We want to build a self-driving delivery cart with a flat deck and a touchscreen. It's for small factories and warehouses where people lose hours walking boxes between stations: load it, tap a destination, get back to work. It has to carry 80 kg, either in a 600 x 400 mm tote or in cartons about 400 mm long, and people will shove those right up to the back edge. Keep the deck no higher than 350 mm and the whole cart under 1.2 m. It must turn round in a 900 mm aisle. Two people lift it into the van, so under 70 kg empty.

It runs at 1 m/s, lasts an 8 hour shift and then puts itself on the wall charger we already buy. That has two sprung contacts side by side, 48 mm apart and 135 mm above the floor. They stand 30 mm out from the wall plate and want pressing in by 10. Floors are hard, dry and indoors, with door strips up to 3 mm and short ramps up to 1 in 12. Anyone near it must be able to stop it, within 400 mm from full speed on the level, and it must stay put on the ramp if the power goes. One person still has to be able to push it aside with a dead battery. Coffee spilled on the deck mustn't reach the battery's connections, and the battery has to come out with the deck still on.

It's a mid-priced product, 300 a year. We're a sheet-metal and machining shop. There's no money for injection-moulding tools, and final assembly is by hand.

The designer's answer:

## What the ramp and the load ask

My mass budget is 55 kg empty, but the groups add up to about 62 kg. All load sums therefore use 142 kg laden. A 1 in 12 ramp pulls back with 142 x 9.81 / 12 = 116 N, and rolling drag at 2% adds 28 N. Setting off on the level at 0.3 m/s² takes 71 N.

## Turning inside 900 mm

Two driven wheels stand at mid-length and steer by their difference in speed, with a caster near each corner. The body is 700 x 436 mm with R50 corners, and a 9 mm contact edge round each end. The farthest corner sweeps √(300² + 168²) + 59 = 403 mm, so the circle is 806 mm. With the axle 200 mm nearer one end, the same sum gives about 1,170 mm, which the aisle rules out.

## Keeping six wheels on the floor

With six rigid wheels, the drive wheels would hang 11.5 mm in the air at the foot of a 1 in 12 ramp. Sprung drive wheels are the usual answer. But a spring force of 420 N, right for the laden cart, would carry 70% of the empty one.

I use a rocker on each side instead. It joins drive wheel and rear caster, and swings 4 degrees each way on a 12 mm pin. The front casters are fixed to the chassis. The pivot is 160 mm behind the axle and 117 mm ahead of the caster's swivel, so the wheels' share follows the load. With a centred load the drive wheels carry about 0.27 x 135 kg plus their own 7 kg, or 420 N. The rockers follow a change of slope of 1 in 9.

The pivots must also lie far enough back. A 400 mm carton flush with the rear edge would have its middle at x = 150, just ahead of the pivots at 160. The deck's stop holds it 35 mm farther forward.

## Motors that leave room for the battery

The battery stands between the wheels, 51 mm above the floor. Only 24 mm remains between each rocker and the chassis rib beside it, so a gearmotor in line with the axle has no room. A direct-drive motor in each 140 mm wheel does. It gives 5 N m rated and 10 N m peak. A level start needs 2.5 N m a wheel. The ramp needs 144 N x 0.07 m / 2 = 5.0 N m, which is the whole rating.

The axle is 16 mm C45 with a 9 mm bore for the leads. With the load right at the rear, each drive wheel carries up to about 310 N. That acts 45.5 mm from the rocker, and bends the axle to about 44 N/mm². The tyre's middle lies between the two bearings.

A spring-applied 10 N m brake sits between each rocker and hub. Together they give 20 / 0.07 = 286 N, against 116 N on the ramp. Each has a latching hand lever, reached below the skirt, for pushing a dead cart. With power, a key at the rear frees both.

## A slot for the scanner

A laser scanner on the mast would look over low obstacles, and one in the nose would see only ahead. I leave a 51 mm slot between body and deck, and the scanner looks through it 222 mm above the floor. The deck stands on four 30 mm square posts. The front two shade the last 10 degrees or so on each side of its 270 degrees.

## Deck, battery and coffee

The slot and a 67 mm deep deck put the top at 315 mm. Behind the mast the deck measures 639 x 436 mm. A folded angle in 2 mm steel, 20 mm high and 360 mm long, is welded across it as a stop, 35 mm ahead of the rear edge, and leaves 604 mm for the tote. A 300 N shove at its top, on 166 mm of its length, bends it to 300 x 20 / (166 x 2² / 6) = 54 N/mm². Two 4 mm folded steel ribs run over the posts. With the full load on the rear edge, each takes 392 N at 214 mm beyond the post, about 70 N/mm².

The battery lifts out through a hatch held by six M3 screws. Three folded channels, 40 x 20 x 2 mm, stiffen the hatch. If one took the whole load at mid-span, it would see 785 N x 0.242 m / 4 = 47 N m, about 120 N/mm². A finger hole in the hatch will let coffee through, so a second cover with a foam seal lies over the battery's plugs and the fuses. Its two M6 screws also hold the battery down.

## A mast that people lean on

I assume a 100 N push fore or aft on the head, 0.75 m above the deck. The column, 106 x 48 mm in 1.5 mm steel, slips over a milled aluminium foot. Four M8 bolts hold the foot to a 6 mm beam. If one pair takes the whole moment, each bolt sees 75 N m / 33.5 mm / 2 = 1.1 kN. The head leans back 22.5 degrees, with the screen's middle about 990 mm up.

## What 300 a year means for the pieces

Sheet steel does most of the work, laser-cut and, where needed, folded or rolled. Chassis ribs have tenons and half laps, so they locate themselves for welding. Threads that must line up are tapped after welding. The lids are aluminium to save weight.

Rockers are milled and hubs turned from 6061. The tyre is pressed and cured onto the hub shell in a simple two-ring mould. The camera bezels and antenna covers are printed in PA12, which needs no tool. Motors, brakes, casters, battery, drive, computer, sensors and switches are bought.

## Stopping, docking and leads

Stop buttons at front, rear and head, and both contact edges, trip two stop loops. Either loop drops the motor contactor and shuts the brakes.

The charging plate's contacts lie 6 mm behind the rear edge's crown. With the dock's contacts pressed in by 10, the edge stays 14 mm from the wall plate and does not trip.

Each motor's lead ends in a 15 mm plug that passes the 17 mm bores of bearing, sleeve and brake. It is clipped to the rocker. The drive's lead leaves its socket 56 mm from the pivot, where the rocker moves only about 4 mm each way.

## Building and opening it

The wheels, brakes and rear casters go onto the rockers at the bench, and the rockers are pinned in from below. Electronics follow, then the skirt with its switches and lamps, the lids, the battery, the deck and the mast. The lid is in three pieces that come out through the slot, so the electronics are reached with the deck on.

## Check against the brief

- **80 kg:** strength is met by the sums above, with at most 120 N/mm² in DC01, which yields at 140 or more, and 70 N/mm² in S235, which yields at 235. With 400 mm cartons against the deck's stop, an estimated 0.35 g lifts the front, where at the rear edge 0.28 g would, and the motors' peak gives 286 N / 142 kg, or 0.21 g. With 80 kg in 166 mm wide cartons, laid crosswise against the stop, an estimated 0.11 g lifts it, and setting off up the ramp at 0.3 m/s² takes 0.08 + 0.03 = 0.11 g; the motors' peak lifts it even on the level. The pivots must move back, by an amount to be worked out against the drive wheels' grip, and then starts on the ramp are to be tested. A dense 80 kg centred within 60 mm of the rear edge is estimated to lift the front. The stop, 35 mm ahead of that edge, keeps loads out of there; it leaves 639 - 35 = 604 mm for the tote, less 2 mm for the heads of the mast's screws, so the tote's fit is to be tried.
- **Deck height, overall height:** met, 315 mm against 350 and 1,076 mm against 1,200.
- **900 mm aisle:** met as drawn, 806 mm; to be worked out again when the wheels move apart. Turning on the spot laden takes an estimated 6.5 N m a wheel, above the rating but below the peak; to be tested.
- **Under 70 kg:** 62 kg estimated, over my own budget; to be weighed.
- **1 m/s:** met; it takes 136 rpm on a 140 mm wheel, and the motor's 200 W at 5 N m mean 382 rpm.
- **8 hours:** 768 Wh / 90 W = 8.5 h. The 90 W is an estimate, so to be tested. Ageing can use up the spare half hour, so the battery's size is to be worked out again from the measured draw.
- **Ramps:** short ones only, since 1 in 12 uses the full rated torque. To be tested for heat.
- **3 mm strips:** to be tested.
- **Anyone near can stop it:** met, with buttons 179 mm up at front and rear, and one about 1,060 mm up on the head.
- **Stop within 400 mm:** 286 N / 142 kg gives 0.25 m plus the brakes' delay, if the tyres reach a friction of about 0.7. To be tested.
- **Holding on the ramp:** the brakes have 2.5 times the force. The tyres need a friction of about 0.28 with a centred load, and more with the load forward; to be tested.
- **Pushing when dead:** levers provided; effort to be tested.
- **Charger:** the fit is met, with contacts 48 mm apart at 135 mm. The cart finds them with two range sensors and an infrared receiver at the rear, which needs a beacon at the charger; docking is to be tested. Whether your charger gives the 43.2 V that the battery needs, and has room for a beacon, is still to be asked.
- **Coffee:** the battery's plugs and the fuses are covered; the seal is to be tested. Other electronics lie under lids with open gaps round the posts and the scanner; collars must be added to close these.
- **Battery out with the deck on:** met; it is 164 mm wide, and the deck's ribs leave 226 mm.
- **No injection tools, assembly by hand:** met.
- **Middle price:** not costed; parts and hours are to be added up before release.

Two weak spots remain. The contact edge is 9 mm thick and the stopping distance 250 mm, so the scanner has to slow the cart before it touches anyone, and the scanner is not in the stop loops. A safety-rated one must replace it, which stops the cart as they do but lets it set off again without the reset button, for whoever taps the screen stands in its view. It must look out below 200 mm to find a person lying on the floor, so slot and nose have to be laid out anew; it also costs more money and power. A push on the head of the empty cart also needs a tipping test, sideways and backward. Backward, 100 N acts 1.0 m above the rockers' pivots and makes 100 N m, while the body's own weight holds the front down with an estimated 102 N m. With 80 kg in 166 mm wide cartons, laid crosswise against the deck's stop, 785 N x 0.072 m = 57 N m of that is lost, and the push lifts the front until the rockers' buffers meet at 4 degrees; the pivots' new place must prevent that, and the test must cover this load too. Sideways the cart would fall: 100 N x 1.07 m makes 107 N m, against about 62 x 9.81 x 0.16 = 97 N m. The mast must come down and the wheels move apart, by amounts to be worked out; that lowers the screen and takes up room in the aisle.

The model that follows has neither the safety-rated scanner nor the lower mast, wider track, moved pivots and collars in the lids. All of these hold up its release, and so do the ramp starts. Next:

1. Choose the scanner and fit it in.
2. Do the sums for mast, track and pivots, then the tipping test.
3. Try ramp starts with cartons laid crosswise.

design.py (build123d, millimetres) builds the pieces and their assembly, and ends with product, the parts list, where each made piece names the folder of its shop programs. Its other words: bodies: what moves as one, the first standing still; joins: how the copies of a body hold; joints: a tree, each at 0 in the pose drawn; stops: copies that meet at the end of a range; rolls: how it runs on the floor; cables: drawn only; order: each copy with the way it comes from, and how far; show: about six seconds of the product at work; along: threaded on before the wire is fixed; carries: the load of its use; yearly: how many are made in a year; spec: the ratings, loads, sizes and flows of such a product; drives: what moves each axis; tools: tool points with their payload. Part 1 of 4:

FILE: design.py
"""Autonomous flatbed delivery cart with a touchscreen mast. It drives toward -x; its left side is -y."""

from math import cos, radians, sin, tan

from build123d import *


SIDES = (-1, 1)  # left, right; also front, rear
SKIN, SHEET, STRAP, PLATE, HEAVY = 1.5, 2, 3, 4, 6  # gauges
CLEAR = {3: 3.4, 4: 4.5, 5: 5.5, 6: 6.6, 8: 9}  # clearance holes
WIDE = {3: 4, 5: 6.6}  # clearance holes that meet a weldment
PITCH = {3: 0.5, 4: 0.7, 5: 0.8, 6: 1, 8: 1.25}
SUNK_HEAD = 2.24  # ISO 10642 head over thread diameter


def four(x, y, about=(0, 0)):
    """The corners of a rectangle: front left, front right, rear left, rear right."""
    return [(about[0] + i * x, about[1] + j * y) for i in SIDES for j in SIDES]


# Body
LENGTH, WIDTH, CORNER_R = 700, 436, 50
SKIRT_Z, LID_TOP = 50, 197
LID_Z = LID_TOP - SKIN
SEAM = 0.2  # skirt and rim are each one strip, welded and dressed on the right side
ARCH_R, ARCH_Z = 76, 76
BUMPER_H, BUMPER_T, BUMPER_END = 18, 9, 85
BUMPER_LEAD_X, BUMPER_LEAD_Y, LEAD_HOLE, SKIRT_HOLE, BUMPER_POCKET = 190, 198, 12, 8, 3
LEAD_NECK, LEAD_RELIEF = 7, (22, 5)  # the bumpers' leads and grommets pass the base plate's edge as the skirt is lowered
RECESS_W, RECESS_Z, RECESS_DEPTH, RECESS_R = 226, 159, 18, 8
PANEL_X = LENGTH / 2 - RECESS_DEPTH
SWITCH_Z, SWITCH_HOLE = 179, 22.3
FRONT_SWITCHES, REAR_SWITCHES = (-85, 49, 86), (-65, 0, 49, 86)  # stop, reset, power; stop, docking receiver, charging socket, key
LENS_Z, LENS_H, LENS_Y, LENS_TIP_X, LENS_TAPER = 180, 8, 154, 232, 45
LENS_T, LENS_PROUD, LENS_PLAY = 3, 0.5, 0.4
LAMP_END_X, LAMP_T = 268, 1.5
ANTENNA_X, ANTENNA_Z, ANTENNA_L, ANTENNA_H, ANTENNA_T, ANTENNA_SCREWS = 196, 159.5, 116, 23, 8, 104
ANTENNA_R, ANTENNA_LAND = 3, 1.5
ANTENNA_WINDOW = (92, 19)  # no steel lies behind the antennas; the right side has a second one
# The charging contacts lie 6 behind the bumper's crown. The dock's sprung contacts stand 30 out, above the bumper, and are pressed in by 10,
# so the docked cart's edge stays 14 clear. The docking receiver steers it in, and two range sensors watch astern and give the distance
DOCK_Z, DOCK_SCREWS, DOCK_WINDOW = 135, 104, (90, 24)
RANGE_Y, RANGE_HOLE = 110, 18.3
TAB_W, TAB_L, TAB_HOLE = 20, 18, 8.5
LID_EDGE = SKIN + TAB_HOLE
LID_SIDE_SCREWS, LID_END_SCREWS = (-225, 0, 225), 160
LID_SCREWS = [(x, s * (WIDTH / 2 - LID_EDGE)) for s in SIDES for x in LID_SIDE_SCREWS] + four(LENGTH / 2 - LID_EDGE, LID_END_SCREWS)
FOOT_W, FOOT_L, FOOT_HOLE, FOOT_X = 24, 32, 25, (-235, -105, 105, 235)
FOOT_SCREWS = [(x, s * (WIDTH / 2 - SKIN - FOOT_HOLE)) for s in SIDES for x in FOOT_X]

# Deck
RIM_Z, DECK_TOP = 248, 315
DECK_Z = DECK_TOP - SHEET
DECK_STOP_X, DECK_STOP, DECK_STOP_L = LENGTH / 2 - 35, (20, 20), 360  # a dense load nearer the rear edge would lift the front
HATCH_L, HATCH_W, HATCH_R, HATCH_GAP = 488, 274, 25, 0.6
POST_X, POST_Y, POST, POST_WALL, POST_R, CAP_T, CAP_SCREWS = 136, 157, 30, 2, 4, 6, 17
POSTS = four(POST_X, POST_Y)
DECK_SCREWS = [(x, y + s * CAP_SCREWS / 2) for x, y in POSTS for s in SIDES]
RIB_Y, RIB_W, RIB_H, RIB_L = 147, 68, 25, 660
BEAM_X, BEAM_H, BETWEEN_RIBS = (-340, -234), 30, 2 * RIB_Y - RIB_W
STIFFENER, STIFFENER_L, HATCH_STIFFENERS, HATCH_RAIL_L, REAR_BEAM_X = (40, 20), 215, (-125, 0, 125), 400, 252
HATCH_SCREWS = [(x, s * 128) for x in HATCH_STIFFENERS for s in SIDES]
FINGER_X, FINGER_D = 160, 25  # the hatch is lifted by this hole
PLUG_PLATE_X, PLUG_PLATE, COUPLER_Z, COUPLERS, COUPLER_HOLE = -237, (90, 45), 278, (-27, 0, 27), 16.2  # camera, screen, stop button
CARTON, CARTON_X, CARTON_Y, TAPE_W, TAPE_DROP, TAPE_T = (395, 166, 280), 59, (-60, 107), 36, 60, 0.2

# Chassis
BASE_Z = 85
BASE_TOP = BASE_Z + HEAVY
BASE_INSET = SKIN + 2
LONG_RIB_Y, LONG_RIB_L, LONG_RIB_H, LONG_RIB_TENONS = 90, 660, 35, (-270, -150, 150, 270)
CROSS_RIB_X, CROSS_RIB_L, CROSS_RIB_H, RIB_END_H, RIB_LAP = -205, 400, 30, 12, 15
SHORT_RIB_X, SHORT_RIB_L = 150, 204
TENON_L, TENON_H, SLOT_PLAY = 20, 5, 0.3
POST_L = DECK_Z - PLATE - CAP_T - BASE_TOP
POST_WINDOW, POST_WINDOW_R, POST_WINDOW_Z = (36, 20), 6, (133, 270)
HOUSING_Y, HOUSING_Z, HOUSING_GAP_R, HOUSING_AXIS_Z = 160, 50, 54, 80
ROCKER_GAP_X, ACCESS_HOLE = (-47, 62), 9
LOOM_X, LOOM_Y, LOOM_Z, LOOM_HOLE, LOOM_W, LOOM_MOUTH = (-70, 80), 104, 158, 24, 34, 8
MOTOR_LEAD, MOTOR_HOLE = (124, 107), 20
LOOM_BRACKETS = [(x, s * LOOM_Y) for x in LOOM_X for s in SIDES]

# Drive wheel, along its axis from the axle's inner end
WHEEL_R, AXLE_Y = 70, 117
TYRE_FROM, TYRE_W, TYRE_SEAT_D, TREAD_BLOCKS = 51, 45, 118, 36
TYRE_KEYS, TYRE_KEY_W, TYRE_KEY_DEPTH = (-9, 0, 9), 4, 1.5  # the tyre is vulcanised onto the shell, into these grooves
HUB_D, HUB_FACE, HUB_RECESS_D, HUB_RECESS_FLOOR, HUB_BOSS_D = 123, 102, 52, 97.5, 28
CAP_PCD, CAP_COUNT, CAP_FLANGE = 41, 8, 1.5
INNER_BEARING, OUTER_BEARING = (17, 35, 10), (15, 32, 9)  # the 6003 locates the wheel both ways, the 6002 floats on the axle
INNER_AT, OUTER_AT, OUTER_LIP_D, OUTER_FLOAT = 47, 87, 28, 0.6
JOURNALS = (INNER_BEARING[0] - 0.01, OUTER_BEARING[0] - 0.01)  # g6, for the inner rings stand still
INNER_SEAT, OUTER_SEAT = INNER_BEARING[1] - 0.014, OUTER_BEARING[1] - 0.014  # M7, for the outer rings turn under load
SHANK_D, SHANK_L, AXLE_FLAT, AXLE_BORE, AXLE_BORE_L, AXLE_L = 16, 29, 6.5, 9, 71, 96.5
GUIDE_THREAD, GUIDE_DRILL = 8, 11  # M6 in the axle's tip, for the pin that leads the shell over the stator
COLLAR_D, COLLAR_FROM, COLLAR_TO = 24, INNER_AT + INNER_BEARING[2], 75.5
ENCODER_SEAT_D, ENCODER_FLAT, ENCODER_GAP, ENCODER_TO = 21, 9.7, 1, 61
LEAD_SLOT_AT, LEAD_SLOT = 68.5, (13, 8)
KEY_AT, KEY_L, KEY_W, KEY_DEPTH = 80.9, 10, 5, 3  # DIN 6885 key
RING_D, RING_FROM, RING_TO, STATOR_D, YOKE_D, STACK_FROM, STACK_L = 102, 59, 93, 90, (60, 66), 60, 32
TROUGH_D, TROUGH_FLOOR = (58, 96), 97  # room for the stator round the outer bearing
COVER_PCD, COVER_COUNT, COVER_SPIGOT, COVER_BOSS_D, COVER_LIP_D = 110, 6, 54, 44, 30
COVER_THREAD, COVER_DRILL = 8, 10

# Brake, between rocker and hub
BRAKE_D, BRAKE_FROM, BRAKE_L, BRAKE_WEB, BRAKE_BORE, BRAKE_SCREWS, BRAKE_THREAD = 100, 28, 18, 10, 53, 72, 9
DISC_D, DISC_AT, DISC_T = 87, 40.5, 4
LEVER_AT, LEVER_T, LEVER_W, LEVER_ROOT, LEVER_L, GRIP_L = 34, 3, 12, 42, 104, 40  # the hand release points forward, with its grip just behind the skirt's lower edge
LEVER_DIP, LEVER_THROW = 8, 15  # pulled down, it latches with the brake open, and hangs in sight
DRIVER_AF, DRIVER_R, DRIVER_END, DRIVER_PLAY = 38, 5, 39.5, 0.2  # the square on the hub's cover that turns the disc
SLEEVE_D, SLEEVE_BORE, SLEEVE_EDGE, SLEEVE_L = 22, 17.1, 0.3, INNER_AT - BRAKE_FROM - BRAKE_WEB

# Casters
CASTER_X, CASTER_Y, CASTER_R, CASTER_W, CASTER_CORE_R, CASTER_CROWN, TRAIL = 277, 146, 31.5, 30, 21, 3.5, 20
CASTERS = four(CASTER_X, CASTER_Y)
CASTER_HOLES, CASTER_PLATE, CASTER_PLATE_T, CASTER_RACE_Z = four(24, 24), 62, 2.5, 77  # top plate with holes 48 x 48 apart
CASTER_SCREWS = [(x + u, y + v) for x, y in CASTERS for u, v in CASTER_HOLES]

# Suspension: on each side a rocker joins the drive wheel to the rear caster, and the front casters are fixed.
# The body stands on the front casters and the two pivots, which lie so far back that it stays down with the whole payload over the rear casters.
# The drive wheels bear three tenths of the weight, empty or laden, and follow a change of slope of 1 in 9
PIVOT_X, PIVOT_Z, PIVOT_D, ROCKER_SWING = 160, 64, 12, 4
ROCKER_W, ROCKER_H, ROCKER_R = BRAKE_FROM, 24, 6.5
ROCKER_Y = AXLE_Y + ROCKER_W / 2
ROCKER_NOSE, NOSE_H, ROCKER_HEAD, ROCKER_TAIL = -232, 7, -204, (28, 66)  # from the pivot
BUSH_D, BUSH_L, BUSH_FLANGE, BUSH_PRESS = 16, 12, 2, 0.04
BRACKET_GAP, BRACKET_L = ROCKER_W + 2 * BUSH_FLANGE + 0.8, 40
BRACKET_W = BRACKET_GAP + 2 * PLATE
BUFFER_X, BUFFER_D, BUFFER_H = (-60, 238), 20, 10
CLAMP_L, CLAMP_T, CLAMP_SCREWS = 48, 10, four(15, 8)
TAIL_SCREWS = four(11, 8, (sum(ROCKER_TAIL) / 2, 0))
SADDLE_CASTER = (CASTER_X - PIVOT_X, CASTER_Y - ROCKER_Y)
SADDLE_THREADS = {4: [(BUFFER_X[1] - PIVOT_X, 0)], 6: TAIL_SCREWS + [(SADDLE_CASTER[0] + u, SADDLE_CASTER[1] + v) for u, v in CASTER_HOLES]}
HOOD_X, HOOD, HOOD_TOP = 247, (134, 66), 110  # over the opening in which each rear caster rises
PIVOT_PIN = dict(d=PIVOT_D - 0.04, grip=BRACKET_W + 0.6, head_d=16, head=2.5, groove_d=9, groove=1.15, tip=3)

# Each motor's lead ends in a round plug that passes the bores of bearing, sleeve and brake. It is clipped to the rocker, and parted from below
MOTOR_PLUG_X, MOTOR_PLUG_D, MOTOR_PLUG_L, PLUG_NOSE_D, PLUG_NOSE_L, MOTOR_CABLE_D = 75, 15, 29, 11, 10, 6
CLIP_X, CLIP_W, CLIP_BASE, CLIP_WALL, CLIP_MOUTH, CLIP_THREAD = 65, 14, 5, 2, 13.8, 10
MOTOR_PLUG_Y = AXLE_Y - CLIP_BASE - MOTOR_PLUG_D / 2

# Battery
BATTERY, BATTERY_Z = (174, 164, 142), 51
PAD, PAD_X, CLAMP_PAD, CLAMP_PAD_X = (30, 160, 5), 60, (110, 30, 8), -20  # the clamp pad is foam, squeezed by a quarter
BATTERY_PLAY, LINER_L, LINER_T, LINER_LEG, LINER_FLARE = 2, 130, 1.5, 12, (5, 12)
TRAY_Z, TRAY_X, TRAY_END = BATTERY_Z - PAD[2] - SHEET, BATTERY[0] / 2 + BATTERY_PLAY + SHEET, 117
PILLAR_X, PILLAR_D, PILLAR_THREAD, PILLAR_DRILL, SPIGOT_D = 106, 14, 15, 19, 10
PILLAR_L = LID_Z - BASE_TOP - SHEET
TRAY_SCREWS = four(PILLAR_X, 60)
LID_WELL, LID_POST_HOLE, LID_GAP = (182, 172), POST + 12, 0.5
FUSE_WELL_X, FUSE_WELL = 148, (56, 110)
WELL_LAP, SEAL_W, SEAL_T, SEAL_GAP = 9, 6, 3, 2  # the seal is foam, squeezed by a third
SPIGOT_L = SKIN + SEAL_GAP

# Sensors
SCANNER_X, SCANNER_W, SCANNER_Z, SCANNER_SCREWS = -272, 60, 160, four(23, 23)
STAND_Y, STAND_END, STAND_SCREWS = 46, 72, four(18, 62)
CAMERA, CAMERA_GLASS, CAMERA_LENSES, CAMERA_EARS, CAMERA_EAR_AT = (14, 72, 20), (66, 16), 20, 42, 9
BEZEL_WALL, BEZEL_LAP = 2.5, 5
STUD_HOLE, STUD_FLANGE = 3.6, (4.5, 0.8)
BASE_POCKET = dict(width=90, lip=99, other=152, tilt=30, slope=38, eye=20, stud=(56, 138))
MAST_POCKET = dict(width=84, lip=48.5, other=6, tilt=26, slope=28, eye=15, stud=(54, 46))

# Electrics on the base plate and on the two hoods: middle, and fixing holes about it
SMALL_HOLES = [(0, -26), (0, 26)]
COMPUTER_AT, COMPUTER_HOLES, COMPUTER_PORTS, PORT_Z = (-178, 0, BASE_TOP), four(46, 80), (-30, -10, 10, 30), 112
DRIVE_AT, DRIVE_HOLES = (204, 0, BASE_TOP), four(38, 70)
FUSES_AT, FUSES_HOLES = (137, 0, BASE_TOP), [(0, -49), (0, 49)]
SPEAKER_AT, GYRO_AT = (-228, -150, BASE_TOP), (-228, 150, BASE_TOP)
CONVERTER_AT, CONVERTER_HOLES = (HOOD_X, -CASTER_Y, HOOD_TOP), [(-42, 0), (42, 0)]
CONTACTOR_AT, PRECHARGE_AT, DIODES_AT = (HOOD_X - 42, CASTER_Y, HOOD_TOP), (HOOD_X + 8, CASTER_Y, HOOD_TOP), (HOOD_X + 42, CASTER_Y, HOOD_TOP)
UNITS = [(COMPUTER_AT, COMPUTER_HOLES), (DRIVE_AT, DRIVE_HOLES), (FUSES_AT, FUSES_HOLES), (CONVERTER_AT, CONVERTER_HOLES),
         *[(place, SMALL_HOLES) for place in (SPEAKER_AT, GYRO_AT, CONTACTOR_AT, PRECHARGE_AT, DIODES_AT)]]
UNIT_SCREWS = [(x + u, y + v, z) for (x, y, z), holes in UNITS for u, v in holes]
HOOD_THREADS = [(x - HOOD_X, abs(y) - CASTER_Y) for x, y, z in UNIT_SCREWS if z == HOOD_TOP]  # both hoods are alike
UNIT_FLANGE = 3
BOARD_X, BOARD, BOARD_R, BOARD_T, SPACER_L = 296, (84, 170), 3, 1.6, 12
BOARD_HOLES = [(s * 37, y) for s in SIDES for y in (-80, 0, 80)]
BOARD_SCREWS = [(BOARD_X + x, y) for x, y in BOARD_HOLES]
PLUG_X, PLUG_Y = 35, 78
PLUGS = {"computer": (-PLUG_X, -64), "front stop": (-PLUG_X, -46), "front left lamp": (-PLUG_X, -35.5), "left brake": (-PLUG_X, -26), "drive": (-PLUG_X, -12),
         "battery": (-PLUG_X, 13), "head stop": (-PLUG_X, 28), "front right lamp": (-PLUG_X, 40), "right brake": (-PLUG_X, 52), "front edge": (-PLUG_X, 65),
         "supply": (PLUG_X - 1, -68), "rear left lamp": (PLUG_X, -56), "rear stop": (PLUG_X, -44), "power button": (PLUG_X, -27), "left range": (PLUG_X, -11),
         "reset button": (PLUG_X, 14), "rear edge": (PLUG_X, 27), "rear right lamp": (PLUG_X, 36), "dock": (PLUG_X, 46), "key": (PLUG_X, 64),
         "contactor": (-14, PLUG_Y), "precharge": (2, PLUG_Y), "right range": (16, PLUG_Y)}
BASE_THREADS = {
    3: BOARD_SCREWS,
    4: [(x, y) for x, y, z in UNIT_SCREWS if z == BASE_TOP] + [(SCANNER_X + x, y) for x, y in STAND_SCREWS] + [(BUFFER_X[0], s * ROCKER_Y) for s in SIDES],
    5: FOOT_SCREWS + TRAY_SCREWS,
    6: [(x, y) for x, y in CASTER_SCREWS if x < 0],
}

# Mast, from the middle of its front face on the deck
MAST_X, MAST_W, MAST_D = -337, 106, 48
NECK_Z, BACK_NECK_Z, NECK_LEAN, BROW_Z = 463, 427, 14, 554
HEAD_TILT, HEAD_L, HEAD_W, HEAD_D = 22.5, 214, 254, 38
FLARE_FROM, FLARE_TO = 475, 593
FRONT_RADII, BACK_RADII, FLARE_RADII = (250, 90), (250, 110), (190, 90)
SCREEN, SCREEN_R, SCREEN_DROP, SCREEN_PROUD = (230, 149), 6, 85, 1
DISPLAY, DISPLAY_STEP = (217, 136), 0.2
SCREEN_PLAY, FRAME_LAP = 0.5, 6
HEAD_STOP_Y, HEAD_STOP_HOLE = -107, 16.2
MAST_SCREWS = [(s * 30, z) for s in SIDES for z in (15, 69)]
MAST_FOOT = (MAST_D - 2 * SKIN, 100, 85)
MAST_BOLTS, BOLT_THREAD, BOLT_DRILL = four(11, 41), 18, 22
MAST_THREAD, MAST_DRILL, MAST_DUCT, MAST_DUCT_R, CABLE_HOLE = 11, 14, (32, 44), 9, 30
COLUMN_TABS, HEAD_TABS, GUIDE_Z, GUIDE_D = (235, 385), (-50, -125), 285, 40
MAST_MIDDLE = MAST_X + MAST_D / 2

MAST = Pos(MAST_X, 0, DECK_TOP)
BROW = (-(BROW_Z - NECK_Z) * tan(radians(NECK_LEAN)), BROW_Z)
NECK = Pos(0, 0, NECK_Z) * Rot(0, -NECK_LEAN, 0)  # x goes in, z up the slope
HEAD = Pos(BROW[0], 0, BROW[1]) * Rot(0, HEAD_TILT, 0) * Pos(0, 0, HEAD_L)  # the same, from the top edge
TOP, BACK_TOP = HEAD.position, (HEAD * Pos(HEAD_D, 0, 0)).position
NAPE_RISE = (MAST_D - BACK_TOP.X + (BACK_TOP.Z - BACK_NECK_Z) * tan(radians(HEAD_TILT))) / (tan(radians(NECK_LEAN)) + tan(radians(HEAD_TILT)))
FRONT_LINE = [(0, 0), (0, NECK_Z), BROW, (TOP.X, TOP.Z)]
BACK_LINE = [(MAST_D, 0), (MAST_D, BACK_NECK_Z), (MAST_D - NAPE_RISE * tan(radians(NECK_LEAN)), BACK_NECK_Z + NAPE_RISE), (BACK_TOP.X, BACK_TOP.Z)]
FLARE_LINE = [(MAST_W / 2, 0), (MAST_W / 2, FLARE_FROM), (HEAD_W / 2, FLARE_TO), (HEAD_W / 2, TOP.Z + 1)]
BACK_SEATS = [(Pos(MAST_D, 0, z), MAST_W) for z in COLUMN_TABS] + [(HEAD * Pos(HEAD_D, 0, z), HEAD_W) for z in HEAD_TABS]

UP = (Align.CENTER, Align.CENTER, Align.MIN)
DOWN = (Align.CENTER, Align.CENTER, Align.MAX)
INWARD = (Align.MIN, Align.CENTER, Align.CENTER)
TO_FRONT, TO_REAR, OVER = Rot(0, -90, 0), Rot(0, 90, 0), Rot(180, 0, 0)
ENDS = [Rot(0, 0, 0), Rot(0, 0, 180)]  # a piece as drawn at the front, and its copy at the rear


# ---------------------------------------------------------------- sketches that several pieces use


def parallel(corners, radii, gap):
    """The rounded line that runs gap to the left of the one through these corners."""
    points = [Vector(p) for p in corners]
    normals = [(b - a).normalized().rotate(Axis.Z, 90) for a, b in zip(points, points[1:])]
    pairs = list(zip([normals[0], *normals], [*normals, normals[-1]]))
    moved = [p + (m + n) * (gap / (1 + m.dot(n))) for p, (m, n) in zip(points, pairs)]
    bends = [r - gap if m.cross(n).Z > 0 else r + gap for r, (m, n) in zip(radii, pairs[1:])]
    with BuildLine() as line:
        FilletPolyline(*moved, radius=bends) if bends else Line(*moved)
    return line.line, moved[0], moved[-1]


def between(first, second):
    """The face between two lines."""
    with BuildSketch() as face:
        with BuildLine():
            add([first[0], second[0]])
            Line(first[1], second[1])
            Line(first[2], second[2])
        make_face()
    return face.sketch


def band(corners, radii, near, far):
    """The section of a bent sheet whose faces lie near and far to the left of a rounded line."""
    return between(parallel(corners, radii, near), parallel(corners, radii, far))


def half_section(*points):
    """A turned piece's section from (radius, z) corners."""
    with BuildSketch(Plane.XZ) as section:
        with BuildLine():
            Polyline(*points, close=True)
        make_face()
    return section.sketch


def channel(width, height, t):
    """A folded channel that hangs from y = 0; the inside radius is one thickness."""
    return band([(width / 2, -height), (width / 2, 0), (-width / 2, 0), (-width / 2, -height)], (2 * t, 2 * t), 0, t)


def blind_thread(size, thread, drill):
    """Taps a blind hole down -z at the current locations."""
    Cylinder(size / 2, thread, align=DOWN, mode=Mode.SUBTRACT)
    Cylinder((size - PITCH[size]) / 2, drill, align=DOWN, mode=Mode.SUBTRACT)


def countersink(size):
    CounterSinkHole(CLEAR[size] / 2, SUNK_HEAD * size / 2, counter_sink_angle=90)


# ---------------------------------------------------------------- chassis


def make_base_plate():
    with BuildPart() as plate:
        with BuildSketch():
            RectangleRounded(LENGTH - 2 * BASE_INSET, WIDTH - 2 * BASE_INSET, CORNER_R - BASE_INSET)
            RectangleRounded(2 * (TRAY_X + SHEET + 0.3), BATTERY[1] + 2 * BATTERY_PLAY, 1, mode=Mode.SUBTRACT)
            for s in SIDES:
                with Locations((0, s * (HOUSING_Y + 40))):  # wheel
                    Rectangle(2 * (ARCH_R + SKIN), 80, mode=Mode.SUBTRACT)
                with Locations((0, s * HOUSING_Y)):  # brake
                    RectangleRounded(2 * HOUSING_GAP_R, 2 * BRAKE_L, 4, mode=Mode.SUBTRACT)
                with Locations((sum(ROCKER_GAP_X) / 2, s * ROCKER_Y)):  # rocker and axle clamp
                    RectangleRounded(ROCKER_GAP_X[1] - ROCKER_GAP_X[0], ROCKER_W + 10, 4, mode=Mode.SUBTRACT)
                with Locations((HOOD_X, s * CASTER_Y)):  # rear caster
                    RectangleRounded(*HOOD, 2, mode=Mode.SUBTRACT)
                with Locations((MOTOR_LEAD[0], s * MOTOR_LEAD[1])):
                    Circle(MOTOR_HOLE / 2, mode=Mode.SUBTRACT)
                with Locations((s * BUMPER_LEAD_X, BUMPER_LEAD_Y)):
                    Circle(LEAD_HOLE / 2, mode=Mode.SUBTRACT)
                    Rectangle(LEAD_NECK, WIDTH / 2 - BUMPER_LEAD_Y, align=(Align.CENTER, Align.MIN), mode=Mode.SUBTRACT)
                with Locations((s * BUMPER_LEAD_X, WIDTH / 2 - BASE_INSET)):
                    RectangleRounded(LEAD_RELIEF[0], 2 * LEAD_RELIEF[1], 3, mode=Mode.SUBTRACT)
                with Locations((s * PILLAR_X, 0)):
                    Circle(CLEAR[6] / 2, mode=Mode.SUBTRACT)
            with Locations(*[(x, s * LONG_RIB_Y) for s in SIDES for x in LONG_RIB_TENONS]):
                Rectangle(TENON_L + SLOT_PLAY, HEAVY + SLOT_PLAY, mode=Mode.SUBTRACT)
            with Locations(*LOOM_BRACKETS):
                Rectangle(PLATE + SLOT_PLAY, TENON_L + SLOT_PLAY, mode=Mode.SUBTRACT)
            with Locations(SPEAKER_AT[:2]):
                Circle(15, mode=Mode.SUBTRACT)
            for size, places in BASE_THREADS.items():
                with Locations(*places):
                    Circle(size / 2, mode=Mode.SUBTRACT)
        extrude(amount=HEAVY)
    return plate.part


def rib_outline(length, height, full):
    """A rib that hangs from y = 0, deepest over the middle length full."""
    with BuildSketch() as outline:
        Polygon((-length / 2, 0), (-length / 2, -RIB_END_H), (-full / 2, -height), (full / 2, -height), (length / 2, -RIB_END_H), (length / 2, 0), align=None)
    return outline.sketch


def make_long_rib():
    """The brake's screws pass through it, into the battery's well."""
    with BuildPart() as rib:
        with BuildSketch():
            add(rib_outline(LONG_RIB_L, LONG_RIB_H, 30 - 2 * CROSS_RIB_X))
            with Locations(*[(x, TENON_H / 2) for x in LONG_RIB_TENONS]):
                Rectangle(TENON_L, TENON_H)
            with Locations((CROSS_RIB_X, -RIB_LAP), (SHORT_RIB_X, -RIB_LAP)):
                Rectangle(PLATE + SLOT_PLAY, LONG_RIB_H, align=(Align.CENTER, Align.MAX), mode=Mode.SUBTRACT)
            with Locations((0, WHEEL_R - BASE_Z)), GridLocations(BRAKE_SCREWS, 0, 2, 1):
                Circle(ACCESS_HOLE / 2, mode=Mode.SUBTRACT)
        extrude(amount=HEAVY / 2, both=True)
    return rib.part


def cross_rib(length, full):
    with BuildPart() as rib:
        with BuildSketch():
            add(rib_outline(length, CROSS_RIB_H, full))
            with Locations(*[(s * LONG_RIB_Y, 0) for s in SIDES]):
                Rectangle(HEAVY + SLOT_PLAY, 2 * (RIB_LAP + SLOT_PLAY), mode=Mode.SUBTRACT)
        extrude(amount=PLATE / 2, both=True)
    return rib.part


def make_cross_rib():
    return cross_rib(CROSS_RIB_L, 2 * LONG_RIB_Y + 40)


def make_short_rib():
    """Between the rockers."""
    return cross_rib(SHORT_RIB_L, 2 * LONG_RIB_Y + 18)


def make_post():
    """A square tube; the mast's cables rise in it from one window to the other."""
    with BuildPart() as post:
        with BuildSketch():
            RectangleRounded(POST, POST, POST_R)
            RectangleRounded(POST - 2 * POST_WALL, POST - 2 * POST_WALL, POST_R - POST_WALL, mode=Mode.SUBTRACT)
        extrude(amount=POST_L)
        with BuildSketch(Plane.XZ):
            with Locations(*[(0, z - BASE_TOP) for z in POST_WINDOW_Z]):
                RectangleRounded(POST_WINDOW[1], POST_WINDOW[0], POST_WINDOW_R)
        extrude(amount=POST, mode=Mode.SUBTRACT)
    return post.part


def make_post_cap():
    with BuildPart() as cap:
        with BuildSketch():
            RectangleRounded(POST, POST, POST_R)
            with GridLocations(0, CAP_SCREWS, 1, 2):
                Circle(5 / 2, mode=Mode.SUBTRACT)
        extrude(amount=CAP_T)
    return cap.part


def make_pivot_bracket():
    drop = BASE_Z - PIVOT_Z
    with BuildPart() as bracket:
        extrude(Plane.YZ * channel(BRACKET_W, drop + 14, PLATE), amount=BRACKET_L / 2, both=True)
        chamfer(bracket.edges().filter_by(Axis.Y).group_by(Axis.Z)[0], 6)
        with Locations(Plane.XZ), Locations((0, -drop)):
            Hole(PIVOT_D / 2)
    return bracket.part


def make_caster_hood():
    """A folded box: it closes the opening over a rear caster, stops the rocker, and carries electrics."""
    height = HOOD_TOP - BASE_TOP
    with BuildPart() as hood:
        extrude(Plane.YZ * channel(HOOD[1] + 2 * STRAP, height, STRAP), amount=HOOD[0] / 2 - STRAP - 1, both=True)
        extrude(Plane.XZ * channel(HOOD[0] + 2 * STRAP, height, STRAP), amount=HOOD[1] / 2 - STRAP - 1, both=True)
        with Locations(*HOOD_THREADS):
            Hole(4 / 2, STRAP)
    return hood.part


def make_loom_bracket():
    """The loom is laid into its eye from above."""
    with BuildPart() as bracket:
        with BuildSketch() as outline:
            Rectangle(LOOM_W, LOOM_Z + LOOM_W / 2 - BASE_TOP, align=(Align.CENTER, Align.MIN))
            fillet(outline.vertices().group_by(Axis.Y)[-1], 12)
            Rectangle(TENON_L, TENON_H, align=(Align.CENTER, Align.MAX))
            with Locations((0, LOOM_Z - BASE_TOP)):
                Circle(LOOM_HOLE / 2, mode=Mode.SUBTRACT)
                Rectangle(LOOM_MOUTH, LOOM_W, align=(Align.CENTER, Align.MIN), mode=Mode.SUBTRACT)
        extrude(amount=PLATE / 2, both=True)
    return bracket.part


def make_wheel_housing():
    with BuildPart() as housing:
        with BuildSketch(Plane.XZ):
            for r, mode in ((ARCH_R + SKIN, Mode.ADD), (ARCH_R, Mode.SUBTRACT)):
                SlotCenterPoint((0, -ARCH_R), (0, 0), 2 * r, mode=mode)
            with Locations((0, HOUSING_Z - HOUSING_AXIS_Z)):
                Rectangle(4 * ARCH_R, 4 * ARCH_R, align=(Align.CENTER, Align.MAX), mode=Mode.SUBTRACT)
        extrude(amount=WIDTH / 2 - SKIN - 1 - HOUSING_Y)
    return housing.part


def make_housing_wall():
    """Shuts the arch off from the electrics; the hub covers its gap round the brake."""
    with BuildPart() as wall:
        with BuildSketch(Plane.XZ):
            Circle(ARCH_R + SKIN)
            Circle(HOUSING_GAP_R, mode=Mode.SUBTRACT)
            with Locations((0, BASE_TOP - HOUSING_AXIS_Z)):
                Rectangle(4 * ARCH_R, 4 * ARCH_R, align=(Align.CENTER, Align.MAX), mode=Mode.SUBTRACT)
        extrude(amount=-SKIN)
    return wall.part


# ---------------------------------------------------------------- suspension


def make_rocker():
    """About its pivot. The axle lies in the open seat, between the brake's two screws; the caster's saddle sits on the tail."""
    axle, half, top = (-PIVOT_X, WHEEL_R - PIVOT_Z), ROCKER_H / 2, BASE_Z - PIVOT_Z
    rise, end = ROCKER_TAIL
    steps = [(ROCKER_HEAD, NOSE_H - half), (rise, half)]
    with BuildPart() as rocker:
        with BuildSketch(Plane.XZ) as side:
            Polygon((ROCKER_NOSE, -half), (end, -half), (end, top), (rise, top), steps[1], (ROCKER_HEAD, half), steps[0], (ROCKER_NOSE, NOSE_H - half), align=None)
            fillet([side.vertices().sort_by_distance(step)[0] for step in steps], ROCKER_R)
            with Locations((axle[0], axle[1] + half)):
                SlotCenterToCenter(ROCKER_H, SHANK_D, rotation=90, mode=Mode.SUBTRACT)
            with Locations(axle), GridLocations(BRAKE_SCREWS, 0, 2, 1):
                Circle(CLEAR[4] / 2, mode=Mode.SUBTRACT)
            Circle(BUSH_D / 2, mode=Mode.SUBTRACT)
        extrude(amount=ROCKER_W / 2, both=True)
        with Locations(*[(axle[0] + x, y) for x, y in CLAMP_SCREWS], *TAIL_SCREWS):
            Hole(CLEAR[6] / 2)
        with Locations(*[Pos(CLIP_X - PIVOT_X, s * ROCKER_W / 2, 0) * Rot(-90 * s, 0, 0) for s in SIDES]):  # the plug's clip goes on the inner side
            blind_thread(4, CLIP_THREAD, ROCKER_W)
    return rocker.part


def make_caster_saddle():
    """The right one, about the rocker's pivot; the left one is the same, turned over."""
    x, y = SADDLE_CASTER
    near, far, end = y - CASTER_PLATE / 2, y + CASTER_PLATE / 2, x + CASTER_PLATE / 2
    with BuildPart() as saddle:
        with BuildSketch() as outline:
            Polygon((ROCKER_TAIL[0], near), (end, near), (end, far), (ROCKER_TAIL[1], far), (ROCKER_TAIL[0], -near), align=None)
            fillet(outline.vertices(), 5)
            for size, places in SADDLE_THREADS.items():
                with Locations(*places):
                    Circle(size / 2, mode=Mode.SUBTRACT)
        extrude(amount=HEAVY / 2, both=True)
    return saddle.part


def make_axle_clamp():
    """Bears on the axle's flat, 0.5 clear of the rocker. Its screws, 6 N m each, are tightened with the wheel pushed home."""
    with BuildPart() as clamp:
        with BuildSketch():
            RectangleRounded(CLAMP_L, ROCKER_W, 4)
            with Locations(*CLAMP_SCREWS):
                Circle(6 / 2, mode=Mode.SUBTRACT)
        extrude(amount=CLAMP_T)
    return clamp.part


def pin_outline(d, grip, head_d, head, groove_d, groove, tip):
    """From the tip to the head, which bears on z = 0."""
    end = -grip - groove - tip
    return [(d / 2 - 0.6, end), (d / 2, end + 0.6), (d / 2, -grip - groove), (groove_d / 2, -grip - groove), (groove_d / 2, -grip), (d / 2, -grip),
            (d / 2, 0), (head_d / 2, 0), (head_d / 2, head)]


def make_pivot_pin():
    outline = pin_outline(**PIVOT_PIN)
    with BuildPart() as pin:
        revolve(half_section((0, outline[0][1]), *outline, (0, outline[-1][1])), Axis.Z)
    return pin.part


def make_bush():
    bore, seat = PIVOT_D / 2, (BUSH_D + BUSH_PRESS) / 2
    with BuildPart() as bush:
        revolve(half_section((bore, BUSH_FLANGE), (seat + 3, BUSH_FLANGE), (seat + 3, 0), (seat, 0), (seat, 0.5 - BUSH_L), (seat - 0.3, -BUSH_L), (bore, -BUSH_L)), Axis.Z)
    return bush.part


def make_buffer():
    with BuildPart() as buffer:
        Cylinder(BUFFER_D / 2, BUFFER_H, align=UP)
        Cylinder(4 / 2, 6, align=DOWN)
    return buffer.part


# ---------------------------------------------------------------- drive wheel

TYRE_TO = TYRE_FROM + TYRE_W
TYRE_MIDDLE = TYRE_FROM + TYRE_W / 2
STATOR_TO, OUTER_TO = OUTER_AT - OUTER_FLOAT, OUTER_AT + OUTER_BEARING[2]
AXLE_INNER_END = [(SHANK_D / 2 - 0.52, 0), (SHANK_D / 2 - 0.02, 0.5), (SHANK_D / 2 - 0.02, SHANK_L), (INNER_BEARING[0] / 2 - 0.3, SHANK_L),
                  (JOURNALS[0] / 2, SHANK_L + 0.8), (JOURNALS[0] / 2, COLLAR_FROM), (ENCODER_SEAT_D / 2, COLLAR_FROM), (ENCODER_SEAT_D / 2, ENCODER_TO), (COLLAR_D / 2, ENCODER_TO)]
AXLE_OUTER_END = [(OUTER_BEARING[0] / 2 - 0.5, AXLE_L), (JOURNALS[1] / 2, AXLE_L - 0.5), (JOURNALS[1] / 2, STATOR_TO),
                  (INNER_BEARING[0] / 2 - 0.3, STATOR_TO), (JOURNALS[0] / 2, STATOR_TO - 0.3), (JOURNALS[0] / 2, COLLAR_TO), (COLLAR_D / 2, COLLAR_TO)]
SHELL_SEAT = [(TYRE_SEAT_D / 2, TYRE_FROM), (TYRE_SEAT_D / 2, TYRE_TO), (HUB_D / 2, TYRE_TO)]
SHELL_BORE = [(RING_D / 2 + 0.5, TYRE_FROM), (RING_D / 2, TYRE_FROM + 0.5), (RING_D / 2, OUTER_AT), (OUTER_SEAT / 2 + 0.5, OUTER_AT), (OUTER_SEAT / 2, OUTER_AT + 0.5),
              (OUTER_SEAT / 2, OUTER_TO), (OUTER_LIP_D / 2, OUTER_TO), (OUTER_LIP_D / 2, HUB_RECESS_FLOOR)]
SHELL_EDGE_R = 2.5
COVER_D = HUB_D  # the cover is the tyre's inboard flange
COVER_INSIDE = [(COVER_BOSS_D / 2 - 0.5, COLLAR_FROM), (COVER_BOSS_D / 2, COLLAR_FROM - 0.5), (COVER_BOSS_D / 2, COVER_SPIGOT), (RING_D / 2 - 0.54, COVER_SPIGOT),
                (RING_D / 2 - 0.04, COVER_SPIGOT - 0.5), (RING_D / 2 - 0.04, TYRE_FROM), (COVER_D / 2, TYRE_FROM)]
COVER_OUTSIDE = [(COVER_D / 2 - 0.5, INNER_AT), (COVER_D / 2, INNER_AT + 0.5)]
COVER_BORE = [(INNER_SEAT / 2 + 0.5, COLLAR_FROM), (INNER_SEAT / 2, COLLAR_FROM - 0.5), (INNER_SEAT / 2, INNER_AT), (COVER_LIP_D / 2, INNER_AT)]
BRAKE_SOCKET = Pos(BRAKE_D / 2 - 1, 0, BRAKE_FROM + BRAKE_WEB / 2) * TO_REAR
CAP_SPIGOT, CAP_HOLLOW_D, CAP_FLOOR = OUTER_TO + 0.3, 24, HUB_RECESS_FLOOR + 0.5
CAP_INSIDE = [(OUTER_LIP_D / 2 - 0.33, CAP_SPIGOT), (OUTER_LIP_D / 2 - 0.03, CAP_SPIGOT + 0.3), (OUTER_LIP_D / 2 - 0.03, HUB_RECESS_FLOOR),
              (HUB_RECESS_D / 2 - 0.5, HUB_RECESS_FLOOR)]
CAP_OUTSIDE = [(HUB_BOSS_D / 2 - 0.5, HUB_FACE), (HUB_BOSS_D / 2, HUB_FACE - 0.5), (HUB_BOSS_D / 2, HUB_RECESS_FLOOR + CAP_FLANGE),
               (HUB_RECESS_D / 2 - 0.5, HUB_RECESS_FLOOR + CAP_FLANGE)]


def make_axle():
    """Hollow, with flats for the clamp and the encoder's head, a slot for the cable and the stator's keyseat"""
    with BuildPart() as axle:
        revolve(half_section((AXLE_BORE / 2, 0), *AXLE_INNER_END, *AXLE_OUTER_END[::-1], (0, AXLE_L), (0, AXLE_BORE_L + 0.3 * AXLE_BORE), (AXLE_BORE / 2, AXLE_BORE_L)), Axis.Z)
        for flat, start, end in ((AXLE_FLAT, 0, SHANK_L), (ENCODER_FLAT, COLLAR_FROM, ENCODER_TO)):
            with Locations((flat, 0, (start + end) / 2)):
                Box(COLLAR_D, COLLAR_D, end - start, align=INWARD, mode=Mode.SUBTRACT)
        with Locations((0, 0, AXLE_L)):
            blind_thread(6, GUIDE_THREAD, GUIDE_DRILL)
        for floor, z, slot in ((0, LEAD_SLOT_AT, LEAD_SLOT), (INNER_BEARING[0] / 2 - KEY_DEPTH, KEY_AT, (KEY_L, KEY_W))):
            with BuildSketch(Plane.YZ.offset(floor)):
                with Locations((0, z)):
                    SlotOverall(*slot, rotation=90)
            extrude(amount=COLLAR_D, mode=Mode.SUBTRACT)
    return axle.part


def tyre_keys(middle):
    """The section of the grooves in the shell, and of the tyre's ribs in them."""
    with BuildSketch(Plane.XZ) as keys:
        with Locations(*[(TYRE_SEAT_D / 2, middle + z) for z in TYRE_KEYS]):
            Rectangle(2 * TYRE_KEY_DEPTH, TYRE_KEY_W)
    return keys.sketch


def make_hub_shell():
    with BuildPart() as shell:
        revolve(half_section(*SHELL_SEAT, (HUB_D / 2, HUB_FACE), (HUB_RECESS_D / 2, HUB_FACE), (HUB_RECESS_D / 2, HUB_RECESS_FLOOR), *SHELL_BORE[::-1]), Axis.Z)
        fillet(shell.edges().group_by(Axis.Z)[-1].sort_by(SortBy.LENGTH)[-1], SHELL_EDGE_R)
        revolve(tyre_keys(TYRE_MIDDLE), Axis.Z, mode=Mode.SUBTRACT)
        for outside, floor in ((RING_D, RING_TO), (TROUGH_D[1], TROUGH_FLOOR)):
            with Locations((0, 0, OUTER_AT)):
                add(ring(TROUGH_D[0], outside, floor - OUTER_AT), mode=Mode.SUBTRACT)
        with PolarLocations(CAP_PCD / 2, CAP_COUNT):
            Hole(3 / 2)
        with Locations(Pos(0, 0, TYRE_FROM) * OVER), PolarLocations(COVER_PCD / 2, COVER_COUNT):
            blind_thread(3, COVER_THREAD, COVER_DRILL)
    return shell.part


def make_hub_cover():
    """The inboard end shield, with the square that turns the brake's disc"""
    with BuildPart() as cover:
        revolve(half_section(*COVER_OUTSIDE, *COVER_INSIDE[::-1], *COVER_BORE[:-1]), Axis.Z)
        with BuildSketch(Plane.XY.offset(INNER_AT)):
            RectangleRounded(DRIVER_AF, DRIVER_AF, DRIVER_R)
            Circle(COVER_LIP_D / 2, mode=Mode.SUBTRACT)
        extrude(amount=DRIVER_END - INNER_AT)
        chamfer(cover.faces().sort_by(Axis.Z)[0].outer_wire().edges(), 0.5)
        with PolarLocations(COVER_PCD / 2, COVER_COUNT):
            Hole(CLEAR[3] / 2)
    return cover.part


def make_bearing_sleeve():
    """Holds the 6003's inner ring against the axle's collar, from the brake"""
    return ring(SLEEVE_BORE, SLEEVE_D, SLEEVE_L, SLEEVE_EDGE)


def make_brake_body():
    """Magnet, springs, armature and end plate as one; it is centred by the axle, and drawn released"""
    bore, web, end = INNER_BEARING[0] / 2 + 0.02, BRAKE_FROM + BRAKE_WEB, BRAKE_FROM + BRAKE_L
    with BuildPart() as brake:
        revolve(half_section((bore, BRAKE_FROM), (BRAKE_D / 2, BRAKE_FROM), (BRAKE_D / 2, end), (BRAKE_BORE / 2, end), (BRAKE_BORE / 2, web), (bore + 0.5, web), (bore, web - 0.5)), Axis.Z)
        with Locations((0, 0, DISC_AT - 0.1)):
            Cylinder(DISC_D / 2 + 0.5, DISC_T + 0.2, align=UP, mode=Mode.SUBTRACT)
        with Locations(Pos(0, 0, BRAKE_FROM) * OVER), GridLocations(0, BRAKE_SCREWS, 1, 2):
            Hole(4 / 2, BRAKE_THREAD)
        with BuildSketch(Plane.XY.offset(LEVER_AT - 0.1)):  # the lever is fitted in either window
            for s in SIDES:
                corners = ((-1, LEVER_ROOT - 0.5), (-1, BRAKE_D), (1, BRAKE_D), (1, LEVER_ROOT - 0.5))
                Polygon(*[Vector(r, edge * LEVER_W / 2).rotate(Axis.Z, s * (90 + LEVER_DIP) + (s + edge) * LEVER_THROW / 2) for edge, r in corners], align=None)
        extrude(amount=LEVER_T + 0.2, mode=Mode.SUBTRACT)
        sockets(BRAKE_SOCKET, size=(BRAKE_WEB, 12))
    return brake.part


def make_brake_lever():
    """It turns a ball ramp in the brake, which draws the armature back and latches at each end; the ramp isn't drawn"""
    with BuildPart() as lever:
        with BuildSketch(Plane.XY.offset(LEVER_AT)):
            with Locations((LEVER_ROOT, 0)):
                Rectangle(LEVER_L - LEVER_ROOT, LEVER_W, align=(Align.MIN, Align.CENTER))
        extrude(amount=LEVER_T)
        with Locations((LEVER_L, 0, LEVER_AT)):
            Cylinder(LEVER_W / 2, LEVER_T + GRIP_L, align=UP)
        fillet(lever.edges().group_by(Axis.Z)[-1], 3)
    return lever.part


def make_brake_disc():
    with BuildPart() as disc:
        with BuildSketch(Plane.XY.offset(DISC_AT)):
            Circle(DISC_D / 2)
            RectangleRounded(DRIVER_AF + DRIVER_PLAY, DRIVER_AF + DRIVER_PLAY, DRIVER_R, mode=Mode.SUBTRACT)
        extrude(amount=DISC_T)
    return disc.part


def make_hub_cap():
    with BuildPart() as cap:
        revolve(half_section((0, CAP_FLOOR), (CAP_HOLLOW_D / 2, CAP_FLOOR), (CAP_HOLLOW_D / 2, CAP_SPIGOT), *CAP_INSIDE, *CAP_OUTSIDE[::-1], (0, HUB_FACE)), Axis.Z)
        with Locations((0, 0, HUB_FACE)), PolarLocations(CAP_PCD / 2, CAP_COUNT):
            Hole(CLEAR[3] / 2)
    return cap.part


def make_tyre():
    """About its middle; both shoulders are notched. A worn one is turned off the shell, which is then moulded over again."""
    with BuildPart() as tyre:
        Cylinder(WHEEL_R, TYRE_W)
        fillet(tyre.edges().filter_by(GeomType.CIRCLE), 3)
        Hole(TYRE_SEAT_D / 2)
        revolve(tyre_keys(0), Axis.Z)
        for s in SIDES:
            with BuildSketch(Plane.XY.offset(s * 7)):
                with PolarLocations(WHEEL_R, TREAD_BLOCKS, start_angle=(s + 1) * 90 / TREAD_BLOCKS):
                    Rectangle(3, 3)
            extrude(amount=s * TYRE_W / 2, mode=Mode.SUBTRACT)
    return tyre.part


def stator_teeth():
    with BuildSketch(Plane.XY.offset(STACK_FROM)) as teeth:
        with PolarLocations(YOKE_D[1] / 2 - 1, 24):
            Rectangle((STATOR_D - YOKE_D[1]) / 2 + 0.9, 5, align=(Align.MIN, Align.CENTER))
    return teeth.sketch

def make_stator():
    """Laminations on a keyed carrier, with potted flying leads for phases, Hall sensors and thermistor"""
    bore, cup, yoke, top, web = INNER_BEARING[0] / 2 + 0.01, YOKE_D[0] / 2, YOKE_D[1] / 2, STACK_FROM + STACK_L, STATOR_TO - 4
    with BuildPart() as stator:
        revolve(half_section((bore, COLLAR_TO + 0.5), (bore + 0.5, COLLAR_TO), (cup, COLLAR_TO), (cup, STACK_FROM), (yoke, STACK_FROM), (yoke, top), (cup, top), (cup, web),
                             (14, web), (14, STATOR_TO), (bore, STATOR_TO)), Axis.Z)
        extrude(stator_teeth(), amount=STACK_L)
        with Locations((0, 0, KEY_AT)):
            Box(bore + KEY_W - KEY_DEPTH + 0.3, KEY_W, 20, align=INWARD, mode=Mode.SUBTRACT)
        with Locations((21, 0, COLLAR_TO)):
            Box(10, 14, 7, align=DOWN)
    return stator.part


def make_stator_winding():
    with BuildPart() as winding:
        with BuildSketch(Plane.XZ):
            with Locations((YOKE_D[1] / 2 + 5.5, STACK_FROM + STACK_L / 2)):
                RectangleRounded(10, STACK_L + 8, 3)
        revolve(axis=Axis.Z)
        extrude(stator_teeth(), amount=STACK_L, mode=Mode.SUBTRACT)
    return winding.part


def make_magnet_ring():
    with BuildPart() as rotor:
        with BuildSketch(Plane.XY.offset(RING_FROM)):
            Circle(RING_D / 2 - 0.03)
            Circle(STATOR_D / 2 + 0.5, mode=Mode.SUBTRACT)
            with PolarLocations(STATOR_D / 2 + 1, 20):
                Rectangle(4, 2, mode=Mode.SUBTRACT)
        extrude(amount=RING_TO - RING_FROM)
        chamfer(rotor.edges().filter_by(GeomType.CIRCLE).group_by(SortBy.RADIUS)[-1], 0.5)
    return rotor.part


def make_key():
    with BuildPart() as key:
        with BuildSketch(Plane.YZ):
            SlotOverall(KEY_L, KEY_W, rotation=90)
        extrude(amount=KEY_W)
    return key.part


def make_cable_seal():
    """Squeezed between the motor's cable and the axle's bore"""
    return ring(MOTOR_CABLE_D, AXLE_BORE + 0.6, 8, 0.4)


def plug_body():
    """The section of either half of the motor's plug, from the face where they meet to the cable."""
    r = MOTOR_PLUG_D / 2
    return half_section((0, 0), (r - 0.5, 0), (r, 0.5), (r, MOTOR_PLUG_L - 10), (MOTOR_CABLE_D / 2 + 1, MOTOR_PLUG_L), (0, MOTOR_PLUG_L))


def nose_outline(play):
    """Keyed by a flat."""
    with BuildSketch() as outline:
        Circle(PLUG_NOSE_D / 2 + play)
        split(bisect_by=Plane.YZ.offset(PLUG_NOSE_D / 2 - 1 + play), keep=Keep.BOTTOM)
    return outline.sketch


def make_motor_plug():
    with BuildPart() as plug:
        revolve(plug_body(), Axis.Z)
        extrude(nose_outline(0), amount=-PLUG_NOSE_L)
        chamfer(plug.edges().group_by(Axis.Z)[0], 0.5)
    return plug.part


def make_motor_socket():
    """On the drive's lead; its rubber grips and seals the plug's nose."""
    with BuildPart() as socket:
        revolve(plug_body(), Axis.Z)
        extrude(nose_outline(-0.1), amount=PLUG_NOSE_L + 0.5, mode=Mode.SUBTRACT)
    return socket.part


def make_plug_clip():
    """About the plug's axis, which is y; its foot is at the bottom."""
    r = MOTOR_PLUG_D / 2
    with BuildPart() as clip:
        with BuildSketch(Plane.XZ):
            Circle(r + CLIP_WALL)
            Rectangle(CLIP_W, r + CLIP_BASE, align=(Align.CENTER, Align.MAX))
            Circle(r, mode=Mode.SUBTRACT)
            Rectangle(CLIP_MOUTH, MOTOR_PLUG_D, align=(Align.CENTER, Align.MIN), mode=Mode.SUBTRACT)
            with Locations((0, r / 2)):  # lead-in
                Trapezoid(CLIP_MOUTH + 2 * r * tan(radians(30)), r, 60, rotation=180, align=(Align.CENTER, Align.MAX), mode=Mode.SUBTRACT)
        extrude(amount=CLIP_W / 2, both=True)
        with Locations((0, 0, -r)):
            countersink(4)
    return clip.part


def make_encoder_ring():
    return ring(COVER_BOSS_D + 0.06, COVER_BOSS_D + 10, COLLAR_FROM - COVER_SPIGOT)


def make_encoder_head():
    """Its hub stops on the axle's collar, which sets the gap to the ring, and is clocked by the flat."""
    hub = ENCODER_TO - COLLAR_FROM - ENCODER_GAP
    with BuildPart() as head:
        Cylinder(COVER_BOSS_D / 2 + 5, 1.6, align=UP)
        Cylinder(ENCODER_SEAT_D / 2 + 2.5, hub, align=UP)
        with BuildSketch():
            Circle(ENCODER_SEAT_D / 2 + 0.03)
            split(bisect_by=Plane.YZ.offset(ENCODER_FLAT + 0.03), keep=Keep.BOTTOM)
        extrude(amount=hub, mode=Mode.SUBTRACT)
        with Locations((21, 0, 0)):
            Box(6, 10, 7, align=UP)
    return head.part


# ---------------------------------------------------------------- casters, about the swivel on the floor


def make_caster_plate():
    with BuildPart() as plate:
        with BuildSketch(Plane.XY.offset(BASE_Z - CASTER_PLATE_T)):
            RectangleRounded(CASTER_PLATE, CASTER_PLATE, 6)
            with Locations(*CASTER_HOLES):
                Circle(CLEAR[6] / 2, mode=Mode.SUBTRACT)
        extrude(amount=CASTER_PLATE_T)
        z = CASTER_RACE_Z
        revolve(half_section((0, BASE_Z), (23, BASE_Z), (23, z + 2), (21, z), (6, z), (6, z - 7.1), (15, z - 7.1), (13, z - 10), (0, z - 10)), Axis.Z)
    return plate.part


def make_caster_fork():
    top, inside = CASTER_RACE_Z - 0.05, CASTER_W / 2 + 1
    with BuildPart() as fork:
        with BuildSketch(Plane.XZ) as side:
            Polygon((-22, top), (-22, top - 10), (TRAIL - 8, CASTER_R - 9), (TRAIL + 10, CASTER_R - 9), (22, top), align=None)
            fillet(side.vertices().group_by(Axis.Y)[0], 8)
            with Locations((TRAIL, CASTER_R)):
                Circle(4, mode=Mode.SUBTRACT)
        extrude(amount=inside + 2.5, both=True)
        with Locations((0, 0, top - 7)):
            Box(100, 2 * inside, top, align=DOWN, mode=Mode.SUBTRACT)
        Hole(6.05)
    return fork.part


def make_caster_bolt():
    grip = CASTER_W / 2 + 3.5
    with BuildPart() as bolt:
        Cylinder(4, 2 * grip)
        for s in SIDES:
            with BuildSketch(Plane.XY.offset(s * grip)):
                RegularPolygon(13 / 2, 6, major_radius=False)
            extrude(amount=s * 5)
    return bolt.part


def make_caster_wheel():
    with BuildPart() as core:
        Cylinder(CASTER_CORE_R, CASTER_W)
        for s in SIDES:
            with BuildSketch(Plane.XY.offset(s * CASTER_W / 2)):
                Circle(CASTER_CORE_R - 6)
                Circle(11, mode=Mode.SUBTRACT)
            extrude(amount=-s * 6, mode=Mode.SUBTRACT)
        Cylinder(6, CASTER_W + 1.8)
        Hole(4.03)
    return core.part


def make_caster_tyre():
    """Crowned, so that it swivels lightly under load."""
    half, edge = CASTER_W / 2, CASTER_R - CASTER_CROWN
    with BuildPart() as tyre:
        with BuildSketch(Plane.XZ) as section:
            with BuildLine():
                Polyline((edge, half), (CASTER_CORE_R, half), (CASTER_CORE_R, -half), (edge, -half))
                ThreePointArc((edge, -half), (CASTER_R, 0), (edge, half))
            make_face()
            fillet(section.vertices().group_by(Axis.X)[-1], 2)
        revolve(axis=Axis.Z)
    return tyre.part


# ---------------------------------------------------------------- battery and electrics


def make_battery_tray():
    top, floor = BASE_TOP - TRAY_Z + SHEET, SHEET
    inner = TRAY_X - SHEET
    line = [(-TRAY_END, top), (-inner, top), (-inner, floor), (inner, floor), (inner, top), (TRAY_END, top)]
    with BuildPart() as tray:
        extrude(Plane.XZ * band(line, (2 * SHEET, SHEET, SHEET, 2 * SHEET), 0, -SHEET), amount=BATTERY[1] / 2 - 2, both=True)
        with Locations(*TRAY_SCREWS):
            Hole(CLEAR[5] / 2)
        with GridLocations(2 * PILLAR_X, 0, 2, 1):
            Hole(CLEAR[6] / 2)
    return tray.part


def make_battery_pad():
    with BuildPart() as pad:
        Box(*PAD, align=UP)
    return pad.part


def make_clamp_pad():
    with BuildPart() as pad:
        Box(*CLAMP_PAD, align=DOWN)
    return pad.part


def liner_section():
    """From the edge of the battery's opening: y goes outward, z up."""
    out, up = LINER_FLARE
    return [(0, 0), (0, -LINER_LEG), (-LINER_T, -LINER_LEG), (-LINER_T, 0), (out - 1, up), (out, up), (out, 0)]


def make_battery_liner():
    """A hard strip whose flared top leads the battery in, with 0.5 of play."""
    with BuildPart() as liner:
        with BuildSketch(Plane.YZ):
            Polygon(*liner_section(), align=None)
        extrude(amount=LINER_L / 2, both=True)
    return liner.part


def make_battery_pillar():
    """The lids lie on its shoulder; the well's cover is screwed down on its spigot."""
    with BuildPart() as pillar:
        Cylinder(PILLAR_D / 2, PILLAR_L, align=UP)
        Cylinder(SPIGOT_D / 2, PILLAR_L + SPIGOT_L, align=UP)
        rims = pillar.edges().filter_by(GeomType.CIRCLE).group_by(Axis.Z)
        chamfer(rims[0] + rims[-1], 0.5)
        with Locations(Pos(0, 0, PILLAR_L + SPIGOT_L), OVER):
            blind_thread(6, PILLAR_THREAD, PILLAR_DRILL)
    return pillar.part


def well_outline(inset=0):
    """Over the battery's well, the fuses' well and both pillars."""
    x, y = [size / 2 + WELL_LAP - inset for size in LID_WELL]
    front, rear = inset - PILLAR_X - SPIGOT_D / 2 - WELL_LAP, FUSE_WELL_X + FUSE_WELL[0] / 2 + WELL_LAP - inset
    waist = FUSE_WELL[1] / 2 + WELL_LAP - inset
    half = [(front, waist), (-x, waist), (-x, y), (x, y), (x, waist), (rear, waist)]
    with BuildSketch() as outline:
        Polygon(*[(u, -v) for u, v in half], *half[::-1], align=None)
        fillet(outline.vertices(), 4)
    return outline.sketch


def make_well_cover():
    """Holds the battery down and keeps drips off its plugs and the fuses; its two screws are reached through the hatch."""
    with BuildPart() as cover:
        with BuildSketch():
            add(well_outline())
            with GridLocations(2 * PILLAR_X, 0, 2, 1):
                Circle(CLEAR[6] / 2, mode=Mode.SUBTRACT)
        extrude(amount=STRAP)
    return cover.part


def make_well_seal():
    with BuildPart() as seal:
        extrude(well_outline(1), amount=-SEAL_T)
        extrude(well_outline(1 + SEAL_W), amount=-SEAL_T, mode=Mode.SUBTRACT)
    return seal.part


def sockets(*places, size=(14, 10)):
    """A shrouded, keyed socket that stands on each place and opens toward its +z."""
    with Locations(*places):
        Box(*size, 8, align=UP)
        with Locations((0, 0, 3)):
            Box(size[0] - 2, size[1] - 2, 5, align=UP, mode=Mode.SUBTRACT)
            Box(2, size[1] / 2, 5, align=(Align.CENTER, Align.MIN, Align.MIN), mode=Mode.SUBTRACT)


def flange(holes, margin=5):
    """The foot of a bought unit, with its M4 fixing holes."""
    with BuildSketch() as foot:
        RectangleRounded(*[max(2 * (max(p[i] for p in holes) + margin), 24) for i in (0, 1)], 3)
        with Locations(*holes):
            Circle(CLEAR[4] / 2, mode=Mode.SUBTRACT)
    return foot.sketch


BATTERY_STEP, BATTERY_STEP_Z, BATTERY_SOCKET_X, BATTERY_SOCKETS = 44, 148, 64, {"power": -34, "signal": 30}
